We need our own 10G SFP+ LR optical transceiver. Network operators use them to link switches up to 10 km apart over single-mode fibre, and swap them from the aisle while the rack is running. One person has to get it out with a finger and no tools: 10 N at most to release, and the fibre has to come off first, so that nobody drags a live cable along. People will yank whatever they hold, so its end stops must survive 30 N. Plan on 200,000 a year.

The interfaces are fixed. Housing to SFF-8432: 13.55 x 8.55 mm, 47.5 from the stop to the rear, open underneath for the last 10.4. Its latch post is 2.65 x 2.6 x 0.65, front face 45 from the rear, and it must hold 90 N. The cage is 14.0 x 8.95 inside, with a spring tongue that drops over the post. Card edge to SFF-8431: 9.2 wide, 1.0 thick, 3.2 inside the rear. Fibre side is duplex LC: 4.69 square openings 6.25 apart, with the module's fibre stub 9.9 behind the plug's catch. Once released, the module must draw out with 12.5 N at most. Cages sit side by side at 14.25 mm. In service position, dust plug included, no more than 15 mm may stand out of the cage. Keep it under 25 g. Power is 3.3 V, 1.5 W at most. Only the host's air cools it, and the case sees 0 to 70 °C. It mustn't let radiation out round the cage opening or through the ports.

On cost, everything except the board, chips and optics has to come in under $2 a module. We're an assembly and test house: we solder, put together and calibrate. Formed parts come in from outside and must go together as they arrive, because we have no machining and no room on the line for glue that needs curing.

# The design

I measure x from the rear end, y from the centreline and z from the label face towards the belly, all in mm. Most of the outside is fixed by standards. What remains is how to split the housing, how to lift the cage's tongue, and how to fit both round two LC ports.

**How far the ports reach into the cage**

An LC port runs 8.9 behind its catch, and I need 2.5 in front of the catch for the shoulders, so it is 11.4 deep. If all of that stood ahead of the cage, a 4.2 dust cap would bring the protrusion to 15.6, over the limit of 15. So the ports start inside the cage, at x 45.2, and open at x 56.6. With the catch at x 54.1, the fibre stub lies at 44.2. The price is that the optics' flanges end up right under the latch post.

**Where to split the housing**

A split through the optical axes, at z 4.4, would let both halves draw without a slide for the ports. But each plug would then be guided by two castings and the play between them. I put the seam at z 6.3 instead. The body is a deep channel with the port block cast on, and the cover is the belly plate. From the mouth back to x 48.4 the body alone guides the plug. Over the last 3.1 most of the belly-side wall has to be the cover's, so I set it back 0.1 and its edge meets no plug.

Machining is out: two minutes a housing would be 6,700 hours a year, and the hardware has $2. Both halves are zinc die castings, nickel plated. Aluminium would be lighter, but I estimate 20 g in zinc, so the 25 g limit doesn't call for it, provided the walls stay thin: about 0.7 to 0.85 in the body's sides (0.62 at one spot under the collar) and 0.7 in the cover's plate. The ports need a front slide, and each flank a side slide. Screw holes are cored, and two M1.6 screws form their own threads. The holes are blind, with 0.6 of metal left over the ports.

At the rear, the cover has two toes that wedge under hooks in the body, so the only screws are at the nose.

**Letting go of a 90 N latch**

One way is a post that retracts. Between the recess over the optics' flanges, at z 6.58, and the belly at 8.55 there is 1.97. Take off the post's 0.65 of travel and 1.3 is left for rocker, pivot and floor, with the full 90 N going through the pivot. The other way is a fixed post and something that lifts the tongue off it. I take the fixed post, cast on the cover. Its base is about 4.5 mm², so 90 N shears it at about 20 MPa. The two screws then carry 45 N each on a core of about 1.1 mm², or 40 MPa.

A slider lifts the tongue. Two wedges, 1 wide and 3 apart, pass either side of the 2.6 post and raise the tongue to z 9.5, 0.3 above the post's top.

To drive it, a flexible pull tab would be simple, but it works with the fibre still plugged in. A bail hinged near the belly, with its grip folded under the label side, has to swing up across the ports. A plug blocks it, which is the order of work the brief asks for. A cam bar on the bail's axle reaches 1.75 from the pivot and pushes the slider back 2.0 in a quarter turn. I allow 5 N for the tongue and 5 N for the return spring. At a grip 10 from the pivot that is 10 x 1.75 / 10, about 2 N of finger.

**One piece for handle, cam and detent**

A bent wire bail is cheap, but it would need a separate cam, stops and a catch. Metal injection moulding gives all of them in one piece of 420 stainless. A leaf along the grip clicks over a ridge on the nose and bends 0.45 on the way. Over a free length of 11, with its far surface 0.36 from the neutral axis, 3 x 200,000 x 0.45 x 0.36 / 11² gives about 800 MPa. Zinc would yield; hardened 420, at about 1,200, does not.

At the open end, two heels beside the axle land in notches of the body. 30 N on the grip is 300 N·mm, or about 110 N on each heel if it bears at its tip, 1.4 out. The heels are 1.55 wide and 1.3 deep at the axle, which gives about 340 MPa.

**Closing the gaps against radiation**

Round the housing goes a collar of 0.08 spring stainless with bowed fingers on three faces. The cage leaves 0.225 at each flank and 0.4 over the height. The bows stand about 0.45 proud on the flanks and 0.6 on the label face, so the cage presses them in by about 0.2. The three faces push with a little over 1 N each, and I put their drag at about 1.4 N. Force goes with the cube of thickness: strip of 0.16 would drag about 11 N and leave the card's connector almost nothing of the 12.5 N. The collar is open on the belly, clear of post and wedges, and snaps into pockets.

Behind the ports, a conductive silicone gasket grips both optics' barrels. It is 0.6 thick in a gap of 0.48, so it also presses the flanges against the rear face of their groove. That locates the optics without glue.

**Board and heat**

Pegs in its edge notches locate the FR4 board. A laser driver (0.45 W) and a limiting amplifier (0.15 W) face the label side, with a filled silicone pad between them and a pedestal in the body. Through 1.6 of pad at 3 W/mK, over 4 x 4, the driver runs 15 K above the metal, so about 85 °C in a 70 °C case, which its data sheet must allow. The squeezed pad also holds the board up against the cover. Two more pads hold the optics' cans and carry off their heat. Bought parts are the chips, the transmitter and receiver subassemblies with their flex tails, and the screws.

**Putting it together**

1. Solder chips and optics to the board; push the gasket on the barrels.
2. Lay the chips' pad and one can pad in the body, then lower the board and optics in.
3. Drop the bail's axle into its open seats and swing it shut.
4. Press the spring into its trough, whose ends hold it, and lay the slider over it.
5. Stick the second can pad in the cover, hook the toes in, close, and drive two screws.
6. Spring the collar on, calibrate, and push in the dust plug.

Nothing cures and nothing is machined.

**Check against the brief**

- Housing, card edge and LC sizes: met as drawn. Housing 13.55 x 8.55 x 47.5, open for 10.4; card 9.2 x 1.0, 3.2 inside; ports 4.69 at 6.25, stub 9.9 behind the catch.
- Post size: met as drawn, 2.65 x 2.6 x 0.65 with its front at x 45; to be tried in a gauge cage. Rounding takes 0.26 off the tip's point, so I draw the point at x 42.09 and the tip ends at 45 - 2.65, x 42.35. With the point at 42.15 it would end 0.05 short.
- Protrusion: met, 13.3 with the plug in and the bail shut.
- Side by side at 14.25: met. Nose and bail arms are 13.9 wide, leaving 0.35, or 0.15 if both bails slide together.
- Mass: 20 g by estimate, under 25; to be weighed.
- Latch, 90 N: missed as drawn. The sums hold for post and screws, to be proof-tested, but they count only if the slider has gone home and let the tongue drop, which isn't sure yet.
- Release, 10 N: I estimate 3.5 N to pass the detent, 6 N if it is dry. The slider's 2 N can come on top, which makes about 8 N; to be tested.
- No tools: met, a finger swings the bail and pulls on it.
- Fibre off first: a plug stands in the bail's way; to be tried in a cage that the bit of swing left doesn't free the latch.
- Stops, 30 N: on paper the heels hold at the open end, and at the shut end the ridge sees about 20 MPa in shear; to be tested. The heels' sloped faces can lift the axle against the cover's lugs, and with no friction at all the lugs' corners would yield. The body is also only 0.4 thick under each heel. Both have to be worked out with the lowest likely friction, and heels and lugs reshaped if either yields.
- Extraction, 12.5 N: to be tested in a cage, since the connector's share is unknown.
- Power: 1.0 W expected, under 1.5; to be measured. Chips and optics make 0.8 W; the rest is for the controller and small parts, which aren't in the model yet.
- 10 km reach, case temperature and radiation: to be tested.
- $2 of hardware: not costed; the pieces must be quoted and added up before release. As-cast parts, cored holes, two screws and the one-piece bail serve it.

One hazard is left: a stiff, dry cage tongue can hold the slider back after the bail is shut, and until the module is drawn nothing latches it, so a tug on the fibre can draw it out live. Before release the bail must be made to pull the slider home as it shuts, to be tried in cages with stiff, dry tongues; a spring much stronger than 5 N doesn't fit between the ports and the slider's shelf. The pull needs a hook on the slider, ahead of the cam bar. Still to be worked out are the hook's room, since the shut bar already ends 0.2 in front of the nose, and its way past the bar, since the slider is laid in from above after the bail. The model still lacks this pull on the slider.

design.py (build123d, millimetres) builds the pieces and their assembly, and ends with product, the parts list, where each made piece names the folder of its shop programs. Its other words: bodies: what moves as one, the first standing still; joins: how the copies of a body hold; joints: a tree, each at 0 in the pose drawn; holds_by: the pair that keeps a setting, or hand, or load; loose: taken away before the rest moves; flexible: thin and springy; stops: copies that meet at the end of a range; followers: pushed along until they touch; springs: their two ends; order: each copy with the way it comes from, and how far; show: about six seconds of the product at work; stands: false if it is held, hung or bolted down; mounted: what a wall, door or bench holds; part_of: the larger machine; in_place: wound, tied or threaded where it sits; limbs: a latch, tab or flap that bends as part of its piece; yearly: how many are made in a year; spec: the ratings, loads, sizes and flows of such a product; turn: leaves its place by turning; tools: tool points with their payload.

FILE: design.py
"""10G SFP+ LR optical transceiver, belly up: x from the tail to the ports, z from the label face."""
from math import radians

from build123d import *


# Housing in the cage, and its latch post (SFF-8432)
WIDTH, HEIGHT, STOP, OPEN_END = 13.55, 8.55, 47.5, 10.4
POST_X, POST_L, POST_W, POST_H, POST_RAMP = 45, 2.65, 2.6, 0.65, 1.2
SEAM, FLOOR, PLATE, INSIDE = 6.3, 1, 0.7, 12.1
TAIL_H, TAIL_WALL, TAIL_LEAD, TAIL_SLOPE, TAIL_TOP = 3.45, 0.7, 2.3, 4.4, 8.15
TOE_X, TOE_Z, HOOK_X, HOOK_Z = OPEN_END, 6.95, 11.7, 7.75
TOE_TIP = TOE_Z + 0.1  # tight under the hook, so that the cover's tail is wedged down on the seam
LIP_Z, LIP_CHAMFER = 7.2, 0.7
LABEL_X, LABEL_Z, LABEL_DEPTH = (12.7, 35.6), 1.2, 0.05
EDGE_R, DRAFT, PLAY = 0.25, 1, 0.1

# Nose
NOSE_W, NOSE_Z, FRONT, CHEEK_X = 13.9, (-0.3, 10.45), 56.6, 53.9
CHEEK_FRONT = [(54.3, NOSE_Z[0], 1), (54.7, 3.3, 12), (CHEEK_X, SEAM)]  # corners in x and z, with their radii
SKIRT_FRONT = [(CHEEK_X, SEAM), (54.35, 8, 4), (54, NOSE_Z[1], 0.3)]
BLOCK_CHAMFER = 0.9
BLOCK_X, BLOCK_W, DECK = 48.4, 12.3, 7.8  # port block inside the cover's skirts
PAD_TOP, PAD_Y, SEAT_Y = 9.4, 3.3, 4.4
RAIL_X, RAIL_W, RAIL_Z = 46.2, 3.2, 8  # the slider's bed
LUG_Y, TRACK_W, POCKET_X, POCKET_W = 5.55, 5.2, 43.3, 5.8
SCREW_X, SCREW_Y, HEAD_D, HEAD_TOP = 50.4, 4.7, 2.4, 10.35
SCREW_D, SCREW_L, SCREW_PITCH, HEAD_H, PILOT_D = 1.6, 2.5, 0.35, 0.5, 1.45

# LC duplex receptacle (IEC 61754-20)
PORT, PORT_PITCH, AXIS_Z, CATCH_X = 4.69, 6.25, 4.4, 54.1
STUB_X, PORT_END = CATCH_X - 9.9, CATCH_X - 8.9
ROOF_RELIEF = PLAY  # the cover's share of each port stands back from the body's walls, so that its edge never meets a plug
KEY_W, KEY_DEPTH, EAR_W, EAR_DEPTH, WINDOW_X, LEAD_IN = 2.6, 1.2, 4.4, 1.1, 49.6, 0.2

# Optical subassemblies
BARREL_D, BARREL_TIP, FERRULE_D = 2.9, STUB_X + 4, 1.25
FLANGE_D, FLANGE_X, SADDLE_X = 4, (43.2, 44), 42.4
HEADER_X, HEADER_L, HEADER_ROOM, CAN_D, CAN_L = 36.3, 1.2, 12.15, 4.7, 3.4
FLEX_W, FLEX_T, FLEX_X, FLEX_R = 4.6, 0.1, 31.3, 1
CAN_PAD, CAN_PAD_SQUEEZE = (3, 9.4, 1), 0.2
GASKET_W, GASKET_H, GASKET_T, GASKET_SQUEEZE = 11, 4.6, 0.6, 0.12

# Board, with the card edge of SFF-8431
CARD_X, CARD_W, BOARD_T, BACKSTOP_X = 3.2, 9.2, 1, (9.4, 10.25)
BOARD_X, BOARD_W, BOARD_Z = (10.35, 33), 11.6, SEAM - BOARD_T
BULKHEAD_X, BULKHEAD_GAP = (OPEN_END + 0.1, 11.2), 0.4
PEG_X, PEG_D, LEDGE_X, LEDGE_L, LEDGE_Y = 13.5, 1.6, (13.5, 29), 3, 5.2
CHIP_X, CHIP_H, DRIVER_Y, DRIVER_SIZE, AMP_Y, AMP_SIZE = 23.5, 0.9, 2.6, 4, -2.6, 3
GAP_PAD, GAP_PAD_SQUEEZE = (4, 9.4, 2), 0.4

# Bail, slider and return spring
PIVOT_X, PIVOT_Z, AXLE_D, SWING = 55.2, 8.65, 1.3, 90
ARM_T, HUB_X, HUB_Z, GRIP_X, GRIP_Z = 0.7, (54.45, 56.45), (7.9, 9.4), (51.7, 55.1), (-1.8, -0.6)
ARM_REAR = [(HUB_X[0], HUB_Z[1], 0.7), (HUB_X[0], SEAM, 2), (55.2, 3.3, 12), (54.7, GRIP_Z[1], 1.2)]
ARM_FRONT = [(GRIP_X[1], GRIP_Z[0], 0.5), (57.5, 2.4, 8), (56.2, 6.9, 1.5), (HUB_X[1], 8.35, 2), (HUB_X[1], HUB_Z[1], 0.7)]
CAM_X, CAM_Z, CRANK_T = (55.45, 56.8), (9.5, 10.4), 0.65
HEEL_L, HEEL_TIP = 1.4, (-0.2, 0.4)  # from the pivot
LEAF_X, LEAF_Y, LEAF_Z, LEAF_GAP = (GRIP_X[0], 52.9), (-5.9, 6.7), (-1.25, GRIP_Z[1]), 0.7  # detent leaf in the grip
LEAF_ROOT_R, LEAF_NOSE_R = 0.5, 0.3
RIDGE_X, RIDGE_Y, RIDGE_Z = (52.3, LEAF_X[1] + LEAF_GAP), (5.5, LEAF_Y[1]), -1.2  # bends the leaf 0.1 when shut and 0.45 as it passes
SLIDER_W, TONGUE_W, TONGUE_LEAD, SHOULDER_X, RAMP_X = 5, 3.5, 0.35, 53.5, (49.7, 50.6)
WEDGE_X, WEDGE_W = (46.5, 47.6), 1
SHELF_Z = HEIGHT + POST_H + 0.3  # the wedges lift the cage's tongue clear of the post
STROKE = CAM_X[0] - PIVOT_X + CAM_Z[1] - PIVOT_Z
SPRING_D, SPRING_WIRE, SPRING_X, SPRING_Z = 1.9, 0.3, (48.5, 54.8), 7.85

# EMI collar
STRIP, BEND_R, TONGUE_R, COLLAR_X, COLLAR_END, FLAP_Y, FLAP_R = 0.08, 0.4, 0.6, 37.3, 47.3, 4.3, 0.4
BOW_X, SIDE_BOW, BACK_BOW = 43, (2.95, 8.5, 22), (3.35, 10, 22)  # run, angles at root and crest; a cage of 14 x 8.95 presses each bow 0.2 in
GROOVE_X, SIDE_GROOVE, BACK_GROOVE = 45.9, 0.4, 0.15  # room for the fingers' tips
SLOT_X, SLOT_W, SLOT_R, SLOT_PITCH, LANCE = (44.4, 46.9), (0.15, 0.7), 0.25, 1.5, 0.01
SIDE_SLOTS, BACK_SLOTS = 5, 8
FLAP_TAB_X, FLAP_TAB_Y, FLAP_TAB = (40.7, 45.4), 5.55, (1.7, 0.35, 11)  # roots; length, width, angle
SIDE_TAB_X, SIDE_TAB_Z, SIDE_TAB = 41.6, 2.8, (0.65, 1.1, 28)

# Dust plug
CAP_L, CAP_W, CAP_H, CAP_Z = 4.2, 11.6, 6.4, 4.8
PRONG_L, PRONG_ROOT, PRONG_TIP, PRONG_BORE_L = 9.5, 4.6, 4.4, 6
RIB_D, RIB_L, RIB_SPAN = 1.2, 5, 5.2

SIDES = (-1, 1)
PORT_YS = [side * PORT_PITCH / 2 for side in SIDES]
PORT_Z = (AXIS_Z - PORT / 2, AXIS_Z + PORT / 2)
PEDESTAL_Z = BOARD_Z - CHIP_H - GAP_PAD[2] + GAP_PAD_SQUEEZE
CAN_X, CAN_BED = HEADER_X + HEADER_L + CAN_L / 2, CAN_D / 2 + CAN_PAD[2] - CAN_PAD_SQUEEZE
GASKET_SEAT = FLANGE_X[1] + GASKET_T - GASKET_SQUEEZE
IN_WALL = INSIDE / 2 + 0.4
HEEL_FACE = [(PIVOT_X, PIVOT_Z - AXLE_D / 2), (PIVOT_X - HEEL_L, PIVOT_Z + HEEL_TIP[0])]
CUT = Mode.SUBTRACT


def outline(*corners, mode=Mode.ADD):
    """A polygon in the open sketch; a corner's third number is its radius."""
    with BuildSketch(mode=Mode.PRIVATE) as shape:
        Polygon(*[corner[:2] for corner in corners], align=None)
        for u, v, radius in (corner for corner in corners if len(corner) == 3):
            fillet(shape.vertices().sort_by_distance((u, v, 0))[0], radius)
    face = shape.face()
    add(face if face.normal_at().Z > 0 else -face, mode=mode)


def span(u, v, radius=0, both=False, mode=Mode.ADD):
    """A rectangle in the open sketch between two pairs of limits; with both, also its twin at -v."""
    with Locations([(sum(u) / 2, side * sum(v) / 2) for side in (SIDES if both else [1])]):
        if radius:
            RectangleRounded(u[1] - u[0], v[1] - v[0], radius, mode=mode)
        else:
            Rectangle(u[1] - u[0], v[1] - v[0], mode=mode)


def across(width, middle=0):
    return middle - width / 2, middle + width / 2


def flanks(y):
    """The side view's plane on each side of the module."""
    return [Plane.XZ.offset(side * y) for side in SIDES]


def flank_edges(builder, width):
    return builder.edges().filter_by(lambda edge: abs(abs(edge.center().Y) - width / 2) < 0.001)


def port_cores():
    """The room of two LC plugs: their frames, the ways of their latches and of the latches' ears, and a lead-in."""
    ears_z = (PORT_Z[0] - EAR_DEPTH, AXIS_Z)
    with BuildPart() as cores:
        with BuildSketch(Plane.YZ.offset(PORT_END)):
            for y in PORT_YS:
                span(across(PORT, y), PORT_Z, 0.35)
                span(across(KEY_W, y), (PORT_Z[0] - KEY_DEPTH, AXIS_Z), 0.35)
        extrude(amount=FRONT - PORT_END)
        fillet(cores.edges().group_by(Axis.X)[0], 0.3)
        with BuildSketch(Plane.YZ.offset(WINDOW_X)):
            for y in PORT_YS:
                span(across(EAR_W, y), ears_z)
        extrude(amount=FRONT - WINDOW_X)
        for width, heights, radius in (PORT, PORT_Z, 0.35), (EAR_W, ears_z, 0):
            with BuildSketch(Plane.YZ.offset(FRONT - 2 * LEAD_IN)):
                for y in PORT_YS:
                    span(across(width, y), heights, radius)
            extrude(amount=2 * LEAD_IN, taper=-25)
    return cores.part


def collar_recess():
    """What the collar takes from both castings."""
    with BuildPart() as recess:
        with BuildSketch(Plane.XY.offset(-1)):
            outline((COLLAR_X - 0.1, WIDTH), (COLLAR_X - 0.1, FLAP_Y - 0.1, FLAP_R), (STOP, FLAP_Y - 0.1), (STOP, WIDTH))
            mirror(about=Plane.XZ)
        extrude(amount=HEIGHT + 2)
        with BuildSketch():
            span((COLLAR_X - 0.1, STOP), across(WIDTH))
        extrude(amount=1, both=True)
        with BuildSketch(Plane.YZ):
            span(across(WIDTH - 2 * STRIP), (STRIP, HEIGHT - STRIP), BEND_R)
        extrude(amount=STOP, mode=CUT)
        with BuildSketch(Plane.YZ.offset(GROOVE_X)):
            span(across(WIDTH), (0, HEIGHT))
            span(across(WIDTH - 2 * (STRIP + SIDE_GROOVE)), (STRIP + BACK_GROOVE, HEIGHT + 1), BEND_R, mode=CUT)
        extrude(amount=STOP - GROOVE_X)
    return recess.part


def make_body():
    sweep_r = HEEL_L + PLAY
    with BuildPart() as body:
        # Channel, with the sloped tail and the hooks for the cover's toes
        with BuildSketch(Plane.XZ):
            outline((0, 0.4, 0.4), (TAIL_LEAD, 0), (STOP, 0), (STOP, SEAM), (TOE_X - 0.1, SEAM), (TOE_X - 0.1, TOE_Z, 0.3),
                    (HOOK_X, HOOK_Z, 0.2), (HOOK_X, TAIL_TOP, 0.2), (TAIL_SLOPE, TAIL_TOP, 0.4), (0, TAIL_H, 0.4))
        extrude(amount=WIDTH / 2, both=True)
        fillet(flank_edges(body, WIDTH).filter_by(lambda edge: edge.center().Z < 0.1 or edge.center().X < TAIL_LEAD), EDGE_R)
        with BuildPart(mode=CUT) as hollow:
            with BuildSketch(Plane.XY.offset(TAIL_TOP)):
                span((-1, SADDLE_X), across(INSIDE))
            extrude(amount=FLOOR - TAIL_TOP, taper=DRAFT)
            with BuildSketch(Plane.XZ):
                outline((-1, 0), (TAIL_WALL + 0.1, 0), (TAIL_WALL, TAIL_H, 0.2), (-1, TAIL_H))
                (rear, front), top = BULKHEAD_X, BOARD_Z - BULKHEAD_GAP
                outline((rear - 0.1, 0), (front + 0.1, 0), (front, top), (rear, top))  # bulkhead behind the host's connector
            extrude(amount=WIDTH, both=True, mode=CUT)
            fillet(hollow.edges().group_by(Axis.Z)[0], 0.4)

        # Label recess on both sides
        for plane in flanks(WIDTH / 2):
            with BuildSketch(plane):
                span(LABEL_X, (LABEL_Z, HEIGHT), 1)
            extrude(amount=LABEL_DEPTH, both=True, mode=CUT)
        with BuildSketch():
            span(LABEL_X, across(WIDTH - 2 * LABEL_Z), 1)
        extrude(amount=LABEL_DEPTH, mode=CUT)

        # Backstops behind the board's shoulders
        with BuildSketch(Plane.XY.offset(TOE_Z)):
            span(BACKSTOP_X, (LEDGE_Y, IN_WALL), 0.3, both=True)
        extrude(amount=FLOOR - TOE_Z, taper=-DRAFT)

        # Ledges and pegs for the board, pedestals for the thermal pads, backing for the collar's catches
        with BuildSketch(Plane.XY.offset(BOARD_Z - PLAY)):
            for limits in (sum(BACKSTOP_X) / 2, LEDGE_X[0] + LEDGE_L / 2), across(LEDGE_L, LEDGE_X[1]):
                span(limits, (LEDGE_Y, IN_WALL), 0.3, both=True)
        extrude(amount=FLOOR - BOARD_Z, taper=-DRAFT)
        with BuildSketch(Plane.XY.offset(SEAM - 0.1)):
            with Locations([(PEG_X, side * BOARD_W / 2) for side in SIDES]):
                Circle(PEG_D / 2)
        extrude(amount=FLOOR - SEAM, taper=-DRAFT / 2)
        with BuildSketch(Plane.XY.offset(PEDESTAL_Z)):
            span(across(GAP_PAD[0] + 0.6, CHIP_X), across(2 * IN_WALL), 0.1)
        extrude(amount=FLOOR - PEDESTAL_Z, taper=-3 * DRAFT)
        with BuildSketch(Plane.XY.offset(FLOOR)):
            span(across(CAN_L, CAN_X), across(2 * IN_WALL))
        extrude(amount=AXIS_Z - CAN_BED - FLOOR)
        with BuildSketch(Plane.XY.offset(SEAM)):
            span((SIDE_TAB_X - 0.6, FLANGE_X[0]), (IN_WALL - 0.8, IN_WALL), 0.3, both=True)
        extrude(amount=FLOOR - SEAM, taper=-DRAFT)

        # Seat of the collar, with a pocket for each side catch
        add(collar_recess(), mode=CUT)
        for plane in flanks(WIDTH / 2 - STRIP):
            with BuildSketch(plane):
                span((SIDE_TAB_X - 0.1, SIDE_TAB_X + SIDE_TAB[0] + 0.1), across(SIDE_TAB[1] + 0.3, SIDE_TAB_Z))
            extrude(amount=0.4, both=True, mode=CUT)

        # Nose: cheeks that follow the bail's arms, port block, screw pads with the axle's seats
        with BuildPart() as cheeks:
            with BuildSketch(Plane.XZ):
                outline((STOP, SEAM), (STOP, NOSE_Z[0], 0.3), *CHEEK_FRONT)
            extrude(amount=NOSE_W / 2, both=True)
            fillet(flank_edges(cheeks, NOSE_W).filter_by(lambda edge: edge.center().Z < SEAM - 0.1), 0.2)
        with BuildSketch(Plane.XZ):
            outline((BLOCK_X, NOSE_Z[0]), (FRONT, NOSE_Z[0], 0.3), (FRONT, DECK), (BLOCK_X, DECK))
        extrude(amount=BLOCK_W / 2, both=True)
        with BuildSketch(Plane.XY.offset(DECK)):
            span((BLOCK_X + 0.2, PIVOT_X - sweep_r), (PAD_Y, BLOCK_W / 2), both=True)
            span((PIVOT_X - sweep_r, FRONT), (PAD_Y, SEAT_Y), both=True)
        extrude(amount=PAD_TOP - DECK)
        with BuildSketch(Plane.XZ):
            with Locations((PIVOT_X, PIVOT_Z + 1)):
                SlotCenterToCenter(2, AXLE_D + PLAY, rotation=90)
        extrude(amount=BLOCK_W / 2, both=True, mode=CUT)

        # Blind cored holes, in which the screws form their threads
        with Locations([(SCREW_X, side * SCREW_Y, PAD_TOP) for side in SIDES]):
            CounterSinkHole(PILOT_D / 2, SCREW_D / 2 + 0.05, PAD_TOP - HEAD_TOP + SCREW_L + 0.5, counter_sink_angle=90)

        # Notches whose front faces stop the open bail's heels, and a ridge that stops its grip when shut and holds its leaf
        root, tip = [(PIVOT_X + PIVOT_Z - z, PIVOT_Z + x - PIVOT_X) for x, z in HEEL_FACE]
        rear, bottom = PIVOT_X - sweep_r, PIVOT_Z - sweep_r
        for side in SIDES:
            with BuildSketch(Plane.XZ.offset(side * SEAT_Y)):
                outline(root, tip, (tip[0] - 0.03, bottom, 0.08), (rear, bottom, HEEL_L), (rear, PIVOT_Z))
            extrude(amount=side * (BLOCK_W / 2 - SEAT_Y), mode=CUT)
        with BuildSketch(Plane.XZ.offset(-RIDGE_Y[1])):
            crest = RIDGE_X[0] + NOSE_Z[0] - RIDGE_Z
            outline((RIDGE_X[0], NOSE_Z[0]), (crest, RIDGE_Z, 0.2), (RIDGE_X[1], RIDGE_Z, 0.25), (RIDGE_X[1], NOSE_Z[0]))
        extrude(amount=RIDGE_Y[1] - RIDGE_Y[0])

        # The slider's rail, with a trough whose ends hold the spring short before the slider is laid on
        with BuildSketch(Plane.XY.offset(SEAM)):
            span((RAIL_X, FRONT), across(RAIL_W))
        extrude(amount=RAIL_Z - SEAM)
        with BuildSketch(Plane.YZ.offset(SPRING_X[0])):
            with Locations((0, SPRING_Z + 1)):
                SlotCenterToCenter(2, SPRING_D + PLAY, rotation=90)
        extrude(amount=SPRING_X[1] - SPRING_X[0] + PLAY, mode=CUT)

        # LC ports with their latch windows and catch shoulders
        add(port_cores(), mode=CUT)
        with BuildSketch(Plane.XY.offset(PORT_Z[0])):
            for y in PORT_YS:
                span((WINDOW_X, CATCH_X), across(EAR_W, y))
                span((CATCH_X, FRONT), across(KEY_W, y))
        extrude(amount=NOSE_Z[0] - PORT_Z[0], mode=CUT)

        # Saddles for the barrels, a groove with a lead-in for the flanges and the gasket, and room for the headers
        with BuildSketch(Plane.YZ.offset(SADDLE_X - 0.5)):
            with Locations([(y, AXIS_Z + 2) for y in PORT_YS]):
                SlotCenterToCenter(4, BARREL_D + PLAY / 2, rotation=90)
        extrude(amount=PORT_END - SADDLE_X + 0.5, mode=CUT)
        with BuildSketch(Plane.XZ):
            sill = AXIS_Z - GASKET_H / 2
            outline((FLANGE_X[0], SEAM), (FLANGE_X[0], sill), (GASKET_SEAT, sill), (GASKET_SEAT, SEAM - 0.5), (GASKET_SEAT + LEAD_IN, SEAM))
        extrude(amount=GASKET_W / 2, both=True, mode=CUT)
        with BuildSketch(Plane.XY.offset(SEAM)):
            span((HEADER_X - 0.5, HEADER_X + HEADER_L + 0.5), across(HEADER_ROOM), 0.3)
        extrude(amount=2 * (AXIS_Z - SEAM), mode=CUT)
    return body.part

def make_cover():
    ceiling = HEIGHT - PLATE
    with BuildPart() as cover:
        # Belly plate with its skirts, toes and chamfered rear lip
        with BuildSketch(Plane.XZ):
            heel = HOOK_X + 0.25
            outline((TOE_X, SEAM, 0.15), (STOP, SEAM), (STOP, HEIGHT), (heel, HEIGHT, 0.3), (heel, HOOK_Z - 0.1, 0.4), (TOE_X, TOE_TIP, 0.25))
        extrude(amount=WIDTH / 2, both=True)
        fillet(flank_edges(cover, WIDTH).group_by(Axis.Z)[-1], 0.15)
        with BuildSketch(Plane.XY.offset(SEAM)):
            span((0, SADDLE_X), across(INSIDE))
        extrude(amount=ceiling - SEAM, mode=CUT)
        with BuildSketch(Plane.XZ):
            outline((OPEN_END, LIP_Z), (heel + 0.6, LIP_Z), (heel + 0.6, HEIGHT), (OPEN_END + LIP_CHAMFER, HEIGHT, 0.3), (OPEN_END, HEIGHT - LIP_CHAMFER, 0.3))
        extrude(amount=INSIDE / 2 - 0.1, both=True)

        # Pads that hold the board down, and a thicker roof over the optics' cans
        with BuildSketch(Plane.XY.offset(SEAM)):
            for x in LEDGE_X:
                span(across(LEDGE_L, x), (LEDGE_Y, IN_WALL), 0.3, both=True)
        extrude(amount=ceiling - SEAM)
        with BuildSketch(Plane.XY.offset(ceiling)):
            span((COLLAR_X - 0.8, SADDLE_X), across(INSIDE))
        extrude(amount=AXIS_Z + CAN_BED - ceiling)

        # Seat of the collar, with a pocket for each catch of its flaps
        add(collar_recess(), mode=CUT)
        with BuildSketch(Plane.XY.offset(HEIGHT - STRIP)):
            for x in FLAP_TAB_X:
                span((x - FLAP_TAB[0] - 0.1, x + 0.1), across(FLAP_TAB[1] + 0.3, FLAP_TAB_Y), both=True)
        extrude(amount=-0.35, mode=CUT)

        # Nose: two screw blocks with skirts, and lugs over the bail's axle
        with BuildPart() as blocks:
            with BuildSketch(Plane.XZ):
                outline((STOP, SEAM), *SKIRT_FRONT, (STOP + BLOCK_CHAMFER, NOSE_Z[1], 0.9), (STOP, NOSE_Z[1] - BLOCK_CHAMFER, 0.9))
            extrude(amount=NOSE_W / 2, both=True)
            draft(blocks.faces().filter_by(Axis.Y), Plane.XY.offset(SEAM), DRAFT)
            fillet(blocks.edges().filter_by(lambda edge: abs(edge.center().Y) > LUG_Y and edge.center().Z > SEAM + 0.1), EDGE_R)
        with BuildPart() as lugs:
            with BuildSketch(Plane.XZ):
                outline((SHOULDER_X, PAD_TOP), (FRONT, PAD_TOP), (FRONT, NOSE_Z[1], 0.7), (SHOULDER_X, NOSE_Z[1]))
            extrude(amount=LUG_Y, both=True)
            fillet(flank_edges(lugs, 2 * LUG_Y).group_by(Axis.Z)[-1], 0.4)
        with BuildSketch(Plane.YZ.offset(BLOCK_X - PLAY)):
            inner = BLOCK_W / 2 + PLAY
            outline((-inner - 0.05, SEAM), (inner + 0.05, SEAM), (inner, PAD_TOP), (-inner, PAD_TOP))
        extrude(amount=FRONT - STOP, mode=CUT)
        with Locations([(SCREW_X, side * SCREW_Y, HEAD_TOP) for side in SIDES]):
            CounterSinkHole(SCREW_D / 2 + 0.1, HEAD_D / 2 + PLAY, counter_sink_angle=90)

        # The slider's track, which is open right through, the wedges' pockets and the latch post with its ramp
        with BuildSketch(Plane.XY.offset(SEAM)):
            span((RAIL_X - PLAY, FRONT), across(TRACK_W))
        extrude(amount=NOSE_Z[1] - SEAM, mode=CUT)
        with BuildSketch(Plane.XY.offset(DECK)):
            span((POST_X, STOP), across(POCKET_W))
            span((POCKET_X, STOP - 1), (POST_W / 2, POCKET_W / 2), 0.5, both=True)
        extrude(amount=NOSE_Z[1] - DECK, mode=CUT)
        with BuildPart():
            tip = POST_X - POST_L  # the point is drawn 0.26 further out, which its rounding takes off
            with BuildSketch(Plane.XY.offset(HEIGHT)):
                outline((tip - 0.26, 0, 0.25), (POST_X - 0.6, -POST_W / 2, 0.5), (POST_X, -POST_W / 2, 0.3), (POST_X, POST_W / 2, 0.3), (POST_X - 0.6, POST_W / 2, 0.5))
            extrude(amount=POST_H)
            with BuildSketch(Plane.XZ):
                outline((tip - 0.2, HEIGHT), (tip + POST_RAMP, HEIGHT + POST_H), (tip - 0.2, HEIGHT + POST_H))
            extrude(amount=POST_W, both=True, mode=CUT)

        # Roof of the ports, and a recess that clears the optics' flanges and squeezes the gasket
        with BuildPart(mode=CUT) as roof:
            with BuildSketch(Plane.YZ.offset(PORT_END)):
                for y in PORT_YS:
                    span(across(PORT + 2 * ROOF_RELIEF, y), across(PORT + 2 * ROOF_RELIEF, AXIS_Z), 0.35)
            extrude(amount=BLOCK_X - PORT_END)
            fillet(roof.edges().group_by(Axis.X)[0], 0.3)
        with BuildSketch(Plane.XY.offset(SEAM)):
            span((FLANGE_X[0] - 0.2, GASKET_SEAT + PLAY), across(GASKET_W + 2 * PLAY))
        extrude(amount=AXIS_Z + GASKET_H / 2 - GASKET_SQUEEZE - SEAM, mode=CUT)
    return cover.part


def make_bail():
    with BuildPart() as bail:
        # Two bowed arms with their hubs, and the grip between them
        with BuildSketch(Plane.XZ):
            outline(*ARM_REAR, (GRIP_X[0], GRIP_Z[1], 0.25), (GRIP_X[0], GRIP_Z[0], 0.6), *ARM_FRONT)
        extrude(amount=NOSE_W / 2, both=True)
        fillet(flank_edges(bail, NOSE_W), 0.15)
        with BuildSketch(Plane.XZ):
            span((GRIP_X[0], FRONT + 1), (GRIP_Z[1], NOSE_Z[1]))
            outline((HUB_X[0], HUB_Z[0], 0.7), (HUB_X[1], HUB_Z[0], 0.7), (HUB_X[1], NOSE_Z[1]), (HUB_X[0], NOSE_Z[1]), mode=CUT)
        extrude(amount=NOSE_W / 2 - ARM_T, both=True, mode=CUT)
        with BuildSketch(Plane.XY.offset(DECK)):
            span((GRIP_X[0], FRONT + 1), across(2 * LUG_Y + 0.2))
        extrude(amount=NOSE_Z[1] - DECK, mode=CUT)
        fillet(bail.faces().filter_by(Plane.XY).sort_by(Axis.Z)[1].edges().filter_by(Axis.Y).sort_by(Axis.X)[-1], 0.25)

        # Leaf along the grip's rear edge, rounded at its root, whose tip rides over the ridge on the nose and clicks behind it
        with BuildSketch(Plane.XY.offset(GRIP_Z[0])):
            span((LEAF_X[0] - 1, RIDGE_X[1]), (LEAF_Y[1], NOSE_W))
        extrude(amount=GRIP_Z[1] - GRIP_Z[0], mode=CUT)
        with BuildPart(mode=CUT) as relief:
            (rear, front), (under, top) = LEAF_X, LEAF_Z
            with BuildSketch(Plane.XZ.offset(-LEAF_Y[1])):
                span((rear - 1, RIDGE_X[1]), (under - 1, top + 1))
                outline((rear, under, 0.1), (front, under), (front, top, LEAF_NOSE_R), (rear + 0.7, top, 0.3), (rear, top - 0.35, 0.1), mode=CUT)
            extrude(amount=LEAF_Y[1] - LEAF_Y[0])
            fillet(relief.faces().sort_by(Axis.Y)[0].inner_wires()[0].edges(), LEAF_ROOT_R)
            fillet(relief.faces().sort_by(Axis.Y)[0].edges().sort_by(Axis.X)[-1], 0.15)

        # Axle, cranked in the middle to the cam bar that pushes the slider
        with BuildSketch(Plane.XZ):
            with Locations((PIVOT_X, PIVOT_Z)):
                Circle(AXLE_D / 2)
        extrude(amount=LUG_Y + 0.1, both=True)
        with BuildSketch(Plane.XZ):
            back, under = PIVOT_X - AXLE_D / 2, PIVOT_Z - AXLE_D / 2
            outline((back, under, AXLE_D / 2), (CAM_X[1] - 0.8, under, 0.5), (CAM_X[1], CAM_Z[0], 0.5), (CAM_X[1], CAM_Z[1], 0.4), (back, CAM_Z[1], 0.6))
        extrude(amount=SLIDER_W / 2, both=True)
        with BuildSketch(Plane.XZ):
            span((GRIP_X[0], FRONT + 1), (DECK, CAM_Z[1] + 1))
            outline((CAM_X[0], CAM_Z[0], 0.2), (FRONT + 1, CAM_Z[0]), (FRONT + 1, CAM_Z[1]), (CAM_X[0], CAM_Z[1], 0.3), mode=CUT)
        extrude(amount=SLIDER_W / 2 - CRANK_T, both=True, mode=CUT)

        # Heels that take a finger's force at the open stop
        for side in SIDES:
            with BuildSketch(Plane.XZ.offset(side * BLOCK_W / 2)):
                outline(*HEEL_FACE, (PIVOT_X - HEEL_L, PIVOT_Z + HEEL_TIP[1], 0.4), (PIVOT_X, PIVOT_Z + AXLE_D / 2))
            extrude(amount=side * (SEAT_Y + 2 * PLAY - BLOCK_W / 2))
    return bail.part


def make_slider():
    with BuildPart() as slider:
        # Wedges, shelf and raised front in one profile; notches for the latch post and the bail's cranks
        with BuildSketch(Plane.XZ):
            outline((WEDGE_X[0], RAIL_Z), (CAM_X[0], RAIL_Z), (CAM_X[0], CAM_Z[1], 0.2), (RAMP_X[1], CAM_Z[1], 0.8), (RAMP_X[0], SHELF_Z, 0.4),
                    (WEDGE_X[1], SHELF_Z, 0.3), (WEDGE_X[0], HEIGHT - 0.25, 0.3))
        extrude(amount=SLIDER_W / 2, both=True)
        fillet(flank_edges(slider, SLIDER_W).group_by(Axis.Z)[-1], 0.15)
        with BuildSketch(Plane.XY.offset(DECK)):
            span((POST_X, WEDGE_X[1] + 0.1), across(SLIDER_W - 2 * WEDGE_W), 0.2)
            span((SHOULDER_X, FRONT), (TONGUE_W / 2, SLIDER_W), 0.15, both=True)
        extrude(amount=CAM_Z[1] - DECK, mode=CUT)

        # Lead-in that guides the tongue back between the cranks as the bail shuts
        with BuildSketch(Plane.XY.offset(DECK)):
            with Locations([(CAM_X[0], side * TONGUE_W / 2) for side in SIDES]):
                RegularPolygon(TONGUE_LEAD, 4)
        extrude(amount=NOSE_Z[1] - DECK, mode=CUT)

        # Wings that run under the cover's blocks and end the stroke, and the spring's pocket with its lead-in
        with BuildSketch(Plane.XY.offset(RAIL_Z)):
            span((BLOCK_X + STROKE + PLAY, SHOULDER_X), (SLIDER_W / 2 - 0.4, PAD_Y - 0.2), 0.2, both=True)
        extrude(amount=PAD_TOP - 1.5 * PLAY - RAIL_Z)
        with BuildSketch(Plane.YZ.offset(SPRING_X[0] - PLAY)):
            with Locations((0, SPRING_Z)):
                Circle(SPRING_D / 2 + PLAY)
        extrude(amount=SPRING_X[1] - SPRING_X[0] + PLAY, mode=CUT)
        chamfer(slider.edges().filter_by(Axis.Y).sort_by_distance((SPRING_X[1], 0, RAIL_Z))[0], LEAD_IN)
    return slider.part


def bent_tongue(root_x, length, width, turns, runs=()):
    """A tongue that leaves the strip at root_x: a rounded turn (degrees) before each straight run; the last run takes what is left."""
    radius = TONGUE_R + STRIP / 2
    rest = length - sum(runs) - radius * sum(radians(abs(turn)) for turn in turns)
    with BuildPart() as tongue:
        with BuildLine(Plane.XZ):
            last = Line((root_x - 0.1, STRIP / 2), (root_x, STRIP / 2))
            for run, turn in zip([*runs, rest], turns):
                arc = JernArc(last @ 1, last % 1, radius, turn)
                last = Line(arc @ 1, arc @ 1 + (arc % 1) * run)
        with BuildSketch(Plane.YZ.offset(root_x - 0.1)):
            span(across(width), (0, STRIP))
        sweep()
    return tongue.part


def make_collar():
    inner_y = WIDTH / 2 - STRIP
    faces = [(Plane((0, 0, STRIP), (1, 0, 0), (0, 0, -1)), BACK_SLOTS, BACK_BOW)]
    faces += [(Plane((0, side * inner_y, HEIGHT / 2), (1, 0, 0), (0, side, 0)), SIDE_SLOTS, SIDE_BOW) for side in SIDES]
    tabs = [(Plane((SIDE_TAB_X, side * inner_y, SIDE_TAB_Z), (1, 0, 0), (0, side, 0)), SIDE_TAB) for side in SIDES]
    tabs += [(Plane((x, side * FLAP_TAB_Y, HEIGHT - STRIP), (-1, 0, 0), (0, 0, 1)), FLAP_TAB) for x in FLAP_TAB_X for side in SIDES]
    with BuildPart() as collar:
        with BuildSketch(Plane.YZ.offset(COLLAR_X)):
            span(across(WIDTH), (0, HEIGHT), BEND_R + STRIP)
            span(across(2 * inner_y), (STRIP, HEIGHT - STRIP), BEND_R, mode=CUT)
            span(across(2 * FLAP_Y), (SEAM, HEIGHT + 1), mode=CUT)
        extrude(amount=COLLAR_END - COLLAR_X)
        fillet(flank_edges(collar, 2 * FLAP_Y).filter_by(Axis.Z), FLAP_R)

        # Bowed fingers that press on the cage
        for plane, count, (run, rise, fall) in faces:
            width = SLOT_PITCH * (count - 1)
            with BuildSketch(plane):
                span((BOW_X, STOP), across(width))
            extrude(amount=STRIP, mode=CUT)
            add(plane * bent_tongue(BOW_X, COLLAR_END - BOW_X, width, (rise, -fall), [run]))
            with BuildSketch(plane):
                with GridLocations(0, SLOT_PITCH, 1, count):
                    outline((SLOT_X[0], -SLOT_W[0] / 2), (SLOT_X[1], -SLOT_W[1] / 2, SLOT_R), (SLOT_X[1], SLOT_W[1] / 2, SLOT_R), (SLOT_X[0], SLOT_W[0] / 2))
                span((BOW_X, STOP), across(LANCE, width / 2), both=True)  # lanced through the outer slots to free the bow
            extrude(amount=1, both=True, mode=CUT)

        # Lanced catches that drop into the castings' pockets
        for plane, (length, width, angle) in tabs:
            with BuildSketch(plane):
                span((0, length + LANCE), across(width + 2 * LANCE))
            extrude(amount=STRIP, mode=CUT)
            add(plane * bent_tongue(0, length, width, [-angle]))
    return collar.part


def make_board():
    """Lies label side up; its underside faces the belly."""
    with BuildPart() as board:
        with BuildSketch():
            half = [(CARD_X, CARD_W / 2, 0.3), (BOARD_X[0], CARD_W / 2, 0.5), (BOARD_X[0], BOARD_W / 2), (BOARD_X[1], BOARD_W / 2, 0.5)]
            outline(*half, *[(x, -y, *radius) for x, y, *radius in reversed(half)])
            with Locations([(PEG_X, side * BOARD_W / 2) for side in SIDES]):
                Circle(PEG_D / 2 + 0.05, mode=CUT)
        extrude(amount=BOARD_T)
    return board.part


def make_optic(header_d):
    """An LC receptacle barrel with its flange, on a stepped can; the axis is x."""
    can = [(header_d, HEADER_L), (CAN_D, CAN_L), (4.2, 1.2)]
    neck = FLANGE_X[0] - HEADER_X - sum(length for _, length in can)
    barrel = [(BARREL_D, neck), (FLANGE_D, FLANGE_X[1] - FLANGE_X[0]), (BARREL_D, BARREL_TIP - FLANGE_X[1])]
    with BuildPart() as optic:
        with BuildSketch():
            x = HEADER_X
            for d, length in can + barrel:
                span((x, x + length), (0, d / 2))
                x += length
            span((STUB_X, BARREL_TIP), (0, FERRULE_D / 2), mode=CUT)
        revolve(axis=Axis.X)
        chamfer(optic.edges().filter_by(GeomType.CIRCLE).group_by(Axis.X)[-1], 0.2)
    return optic.part


def make_tosa():
    return make_optic(5.6)


def make_rosa():
    return make_optic(5.4)


def make_flex_tail():
    """Runs from the board's pads through a slack loop and up the back of the can."""
    drop_x, loop_z, top, t, r = BOARD_X[1] + FLEX_R, FLOOR + 0.4, AXIS_Z + 2, FLEX_T, FLEX_R
    with BuildPart() as flex:
        with BuildSketch(Plane.XZ):
            outline((FLEX_X, BOARD_Z), (FLEX_X, BOARD_Z - t), (drop_x, BOARD_Z - t, r), (drop_x, loop_z, r + t), (HEADER_X, loop_z, r + t), (HEADER_X, top),
                    (HEADER_X - t, top), (HEADER_X - t, loop_z + t, r), (drop_x + t, loop_z + t, r), (drop_x + t, BOARD_Z, r + t))
        extrude(amount=FLEX_W / 2, both=True)
    return flex.part


def make_chip(size):
    with BuildPart() as chip:
        Box(size, size, CHIP_H, align=(Align.CENTER, Align.CENTER, Align.MAX))
    return chip.part


def make_pad(length, width, thickness):
    with BuildPart() as pad:
        with BuildSketch():
            RectangleRounded(length, width, 0.5)
        extrude(amount=thickness)
    return pad.part


def make_thermal_pad():
    return make_pad(*GAP_PAD)


def make_can_pad():
    """One under and one over the optics' cans: they carry off the laser's heat and keep the cans clear of the metal."""
    return make_pad(*CAN_PAD)


def make_gasket():
    """Grips both barrels, presses their flanges on the groove's rear face and closes the wall behind the ports."""
    with BuildPart() as gasket:
        with BuildSketch():
            RectangleRounded(GASKET_W, GASKET_H, 0.3)
            with Locations([(y, 0) for y in PORT_YS]):
                Circle(BARREL_D / 2 - 0.05, mode=CUT)
        extrude(amount=GASKET_T)
        with BuildSketch():
            Rectangle(PORT_PITCH - FLANGE_D - 2 * PLAY, GASKET_H)  # a rib that fills the groove between the flanges
        extrude(amount=FLANGE_X[0] - FLANGE_X[1])
    return gasket.part


def make_spring():
    with BuildPart() as spring:
        with BuildSketch():
            Circle(SPRING_D / 2)
            Circle(SPRING_D / 2 - SPRING_WIRE, mode=CUT)
        extrude(amount=SPRING_X[1] - SPRING_X[0])
    return spring.part


def make_screw():
    """Countersunk micro screw (JCIS 10-70) with a cross recess; the origin is the top of the head."""
    with BuildPart() as screw:
        with BuildSketch(Plane.XZ):
            outline((0, 0), (HEAD_D / 2, 0), (HEAD_D / 2, -0.1), (SCREW_D / 2, -HEAD_H), (SCREW_D / 2, -SCREW_L), (0, -SCREW_L))
        revolve(axis=Axis.Z)
        chamfer(screw.edges().group_by(Axis.Z)[0], 0.15)
        with BuildSketch(Plane.XZ, Plane.YZ):
            outline((-0.8, 0), (-0.25, -0.8), (0.25, -0.8), (0.8, 0))
        extrude(amount=0.2, both=True, mode=CUT)
    return screw.part


def make_dust_plug():
    """The prongs point to -z from the cap's face at z = 0."""
    with BuildPart() as plug:
        with BuildSketch():
            span(across(CAP_W), across(CAP_H, CAP_Z - AXIS_Z), 0.4)
        extrude(amount=CAP_L)
        fillet(plug.edges().group_by(Axis.Z)[-1], 0.2)

        # Prongs, with tapered ribs that grip the ports and bores for the barrels
        for y in PORT_YS:
            for z, size in (0, PRONG_ROOT), (-PRONG_L, PRONG_TIP):
                with BuildSketch(Plane.XY.offset(z)):
                    span(across(size, y), across(size), 0.5)
            loft()
        with BuildSketch():
            with Locations([(y + side * (RIB_SPAN - RIB_D) / 2, 0) for y in PORT_YS for side in SIDES]):
                Circle(RIB_D / 2)
        extrude(amount=-RIB_L, taper=5)
        with Locations([(y, 0, -PRONG_L) for y in PORT_YS]):
            Hole(BARREL_D / 2 + PLAY, PRONG_BORE_L)
    return plug.part


def at(x, y, z):
    """A point of the housing in the product's frame, where the bail's grip lies on the floor."""
    return x, y, z - GRIP_Z[0]


if __name__ == "__main__":
    home, screw, flex_tail, can_pad = Location(at(0, 0, 0)), make_screw(), make_flex_tail(), make_can_pad()
    assembly = Compound(children=[
        home * make_body(),  # Body-1
        home * make_cover(),  # Cover-1
        home * make_bail(),  # Bail-1
        home * make_slider(),  # Latch slider-1
        Location(at(SPRING_X[0], 0, SPRING_Z), (0, 90, 0)) * make_spring(),  # Return spring-1
        home * make_collar(),  # EMI spring collar-1
        Location(at(0, 0, SEAM), (180, 0, 0)) * make_board(),  # Board-1
        Location(at(CHIP_X, DRIVER_Y, BOARD_Z)) * make_chip(DRIVER_SIZE),  # Laser driver-1
        Location(at(CHIP_X, AMP_Y, BOARD_Z)) * make_chip(AMP_SIZE),  # Limiting amplifier-1
        Location(at(CHIP_X, 0, PEDESTAL_Z)) * make_thermal_pad(),  # Thermal pad-1
        Location(at(0, PORT_YS[1], AXIS_Z)) * make_tosa(),  # TOSA-1
        Location(at(0, PORT_YS[0], AXIS_Z)) * make_rosa(),  # ROSA-1
        *[Location(at(0, y, 0)) * flex_tail for y in PORT_YS],  # Flex tail
        *[Location(at(CAN_X, 0, AXIS_Z + z)) * can_pad for z in (-CAN_BED, CAN_BED - CAN_PAD[2])],  # Can thermal pad
        Location(Plane(at(GASKET_SEAT - GASKET_T, 0, AXIS_Z), (0, 1, 0), (1, 0, 0))) * make_gasket(),  # EMI gasket-1
        *[Location(at(SCREW_X, side * SCREW_Y, HEAD_TOP)) * screw for side in SIDES],  # Cover screw
        Location(Plane(at(FRONT, 0, AXIS_Z), (0, 1, 0), (1, 0, 0))) * make_dust_plug(),  # Dust plug-1
    ])

UP, OUT, HINGE = [0, 0, 1], [1, 0, 0], {"at": at(PIVOT_X, 0, PIVOT_Z), "axis": [0, -1, 0]}
CASTING, STAINLESS = {"material": "zinc", "finish": "nickel"}, {"material": "stainless steel 304", "finish": "stainless steel"}
product = {
    "name": "10G SFP+ LR optical transceiver",
    "yearly": 200000,
    "part_of": "network switch",
    "stands": False,
    "mounted": ["Body-1"],

    "pieces": {
        "Body": {"folder": "body", **CASTING},
        "Cover": {"folder": "cover", **CASTING},
        "Bail": {"folder": "bail", "material": "stainless steel 420", "finish": "stainless steel"},
        "Latch slider": {"folder": "slider", **CASTING},
        "Return spring": {"folder": "spring", **STAINLESS},
        "EMI spring collar": {"folder": "collar", "material": "stainless spring steel 301", "finish": "stainless steel", "flexible": True},
        "Board": {"folder": "board", "material": "FR4", "finish": "green"},
        "Thermal pad": {"folder": "thermal_pad", "material": "silicone", "finish": "#7f9fc0 rubber"},  # ceramic-filled gap pad, 3 W/mK
        "Can thermal pad": {"folder": "can_pad", "material": "silicone", "finish": "#7f9fc0 rubber"},  # the same filled sheet
        "EMI gasket": {"folder": "gasket", "material": "silicone", "finish": "dark grey rubber"},  # conductive, filled with nickel-graphite
        "Dust plug": {"folder": "dust_plug", "material": "rubber EPDM", "finish": "black rubber"},
        "Laser driver": {"bought": "ONET1101L 11.3 Gb/s laser driver chip, QFN-24 4 x 4, 3.3 V 0.45 W", "finish": "black plastic", "grams": 0.04},
        "Limiting amplifier": {"bought": "11.3 Gb/s limiting amplifier chip, QFN-16 3 x 3, 3.3 V 0.15 W", "finish": "black plastic", "grams": 0.02},
        "TOSA": {"bought": "10G 1310 nm DFB laser TOSA, TO-56 can, insulated LC receptacle with 1.25 ferrule stub, 0.1 W", **STAINLESS, "grams": 0.9},
        "ROSA": {"bought": "10G PIN-TIA ROSA, TO-46 can, insulated LC receptacle for a 1.25 ferrule, 3.3 V 0.1 W", **STAINLESS, "grams": 0.8},
        "Flex tail": {"bought": "6-way polyimide flex cable, as sold on the TOSA and ROSA", "finish": "#c8781e plastic", "flexible": True, "grams": 0.02},
        "Cover screw": {"bought": "JCIS 10-70 cross-recess thread-forming micro screw M1.6 x 2.5, flat head 2.4, stainless", **STAINLESS,
                        "threads": [{"male": True, "d": SCREW_D, "pitch": -SCREW_PITCH, "from": [0, 0, -HEAD_H], "to": [0, 0, -SCREW_L]}]},
    },
    "bodies": {"housing": ["Body-1"], "bail": ["Bail-1"], "slider": ["Latch slider-1", "Return spring-1"], "plug": ["Dust plug-1"]},
    "joins": [["Laser driver-1", "Board-1", "solder"], ["Limiting amplifier-1", "Board-1", "solder"],
              ["Flex tail-1", "Board-1", "solder"], ["Flex tail-2", "Board-1", "solder"],
              ["Flex tail-1", "ROSA-1", "solder"], ["Flex tail-2", "TOSA-1", "solder"],
              ["Thermal pad-1", "Body-1", "glue"], ["Can thermal pad-1", "Body-1", "glue"], ["Can thermal pad-2", "Cover-1", "glue"],  # by their own tack
              ["EMI spring collar-1", "Cover-1", "snap"]],  # the flaps' catches; the side tabs only locate it on the body
    "joints": [
        {"name": "bail", "type": "hinge", "on": "housing", "moves": "bail", **HINGE, "range": [0, SWING], "holds_by": ["Bail-1", "Body-1"]},
        {"name": "slider", "type": "slide", "on": "housing", "moves": "slider", "at": at(SHOULDER_X, 0, SPRING_Z), "axis": [-1, 0, 0], "range": [0, STROKE + 2 * PLAY]},
        {"name": "plug", "type": "slide", "on": "housing", "moves": "plug", "at": at(FRONT, 0, AXIS_Z), "axis": OUT, "range": [0, 20], "loose": True,
         "holds_by": ["Dust plug-1", "Body-1"]},
    ],
    "stops": [{"joint": "bail", "at": angle, "between": ["Bail-1", "Body-1"]} for angle in (0, SWING)]
             + [{"joint": "slider", "at": STROKE + 2 * PLAY, "between": ["Latch slider-1", "Cover-1"]}],
    "limbs": [{"name": "detent", "of": "Bail-1", "box": [[LEAF_X[0] - PLAY, LEAF_Y[0] + LEAF_ROOT_R, LEAF_Z[0] - PLAY], [LEAF_X[1] + PLAY, NOSE_W / 2, LEAF_Z[1] + PLAY]],
               "at": [sum(LEAF_X) / 2, LEAF_Y[0] + LEAF_ROOT_R, sum(LEAF_Z) / 2], "axis": [-1, 0, 0], "range": [0, 3]}],
    "followers": [{"joint": "slider", "between": ["Latch slider-1", "Bail-1"], "toward": -1}, {"joint": "detent", "between": ["detent", "Body-1"], "toward": -1}],
    "springs": [{"copy": "Return spring-1", "from": ["housing", at(SPRING_X[0], 0, SPRING_Z)], "to": ["slider", at(SPRING_X[1], 0, SPRING_Z)]}],
    "order": [
        {"put": ["Body-1"]},
        {"put": ["Thermal pad-1", "Can thermal pad-1"], "from": UP, "travel": 10},
        *[{"group": name, "steps": [{"put": [optic]}, {"put": [tail], "from": [-1, 0, 0], "travel": 4}]}  # each optic is bought with its tail on
          for name, optic, tail in (("receiver", "ROSA-1", "Flex tail-1"), ("transmitter", "TOSA-1", "Flex tail-2"))],
        {"group": "engine", "steps": [
            {"put": ["Board-1"]},
            {"put": ["Laser driver-1", "Limiting amplifier-1"], "from": [0, 0, -1], "travel": 5},
            {"put": ["@receiver"], "from": [0, 0, -1], "travel": 6},
            {"put": ["@transmitter"], "from": [0, 0, -1], "travel": 6},
            {"put": ["EMI gasket-1"], "from": OUT, "travel": 6}]},
        {"put": ["@engine"], "from": UP, "travel": 12},
        {"put": ["Bail-1"], "turn": {**HINGE, "angle": SWING}, "from": UP, "travel": 10},
        {"put": ["Return spring-1"], "from": UP, "travel": 6},
        {"put": ["Latch slider-1"], "from": UP, "travel": 6},
        {"group": "lid", "steps": [{"put": ["Cover-1"]}, {"put": ["Can thermal pad-2"], "from": [0, 0, -1], "travel": 5}]},
        {"put": ["@lid"], "turn": {"at": at(TOE_X + PLAY, 0, TOE_TIP), "axis": [0, -1, 0], "angle": 5}, "path": [[1.8, 0, 1.1], [0, 0, 10]]},
        {"put": ["Cover screw-1", "Cover screw-2"], "from": UP, "travel": 6},
        {"put": ["EMI spring collar-1"], "in_place": "opened"},  # the open band is sprung apart and closes round the housing
        {"put": ["Dust plug-1"], "from": OUT, "travel": 12},
    ],
    "show": [{"move": {"plug": 20}, "seconds": 1.2}, {"move": {"bail": SWING}, "seconds": 1.8}, {"move": {"bail": 0}, "seconds": 1.8}, {"move": {"plug": 0}, "seconds": 1.2}],
    "spec": {
        "size": [FRONT + CAP_L, 14.5, NOSE_Z[1] - GRIP_Z[0]],  # with the plug, and over the free fingers
        "grams": 20, "volts": 3.3, "watts": 1.0, "celsius": [0, 70],
        "mates": [["Body-1", "SFP module"], ["Body-1", "LC adapter"]],
        "swap": {"pull": OUT, "grip": "Bail-1", "release": "bail", "tools": False},
        "work": [{"drive": "bail", "by": "finger", "out": "slider", "travel": STROKE, "newtons": 5}],
        "loads": [{"on": "Cover-1", "newtons": 90, "way": [-1, 0, 0], "at": at(POST_X, 0, HEIGHT + POST_H / 2)},  # retention (SFF-8432)
                  {"on": "Bail-1", "newtons": 12.5, "way": [0, 0, -1], "at": at(GRIP_X[1] - 1, 0, GRIP_Z[1])},  # extraction, along the arms; the bail is then open
                  {"joint": "bail", "newtons": 30}],  # a finger's full force against the stops
    },
}
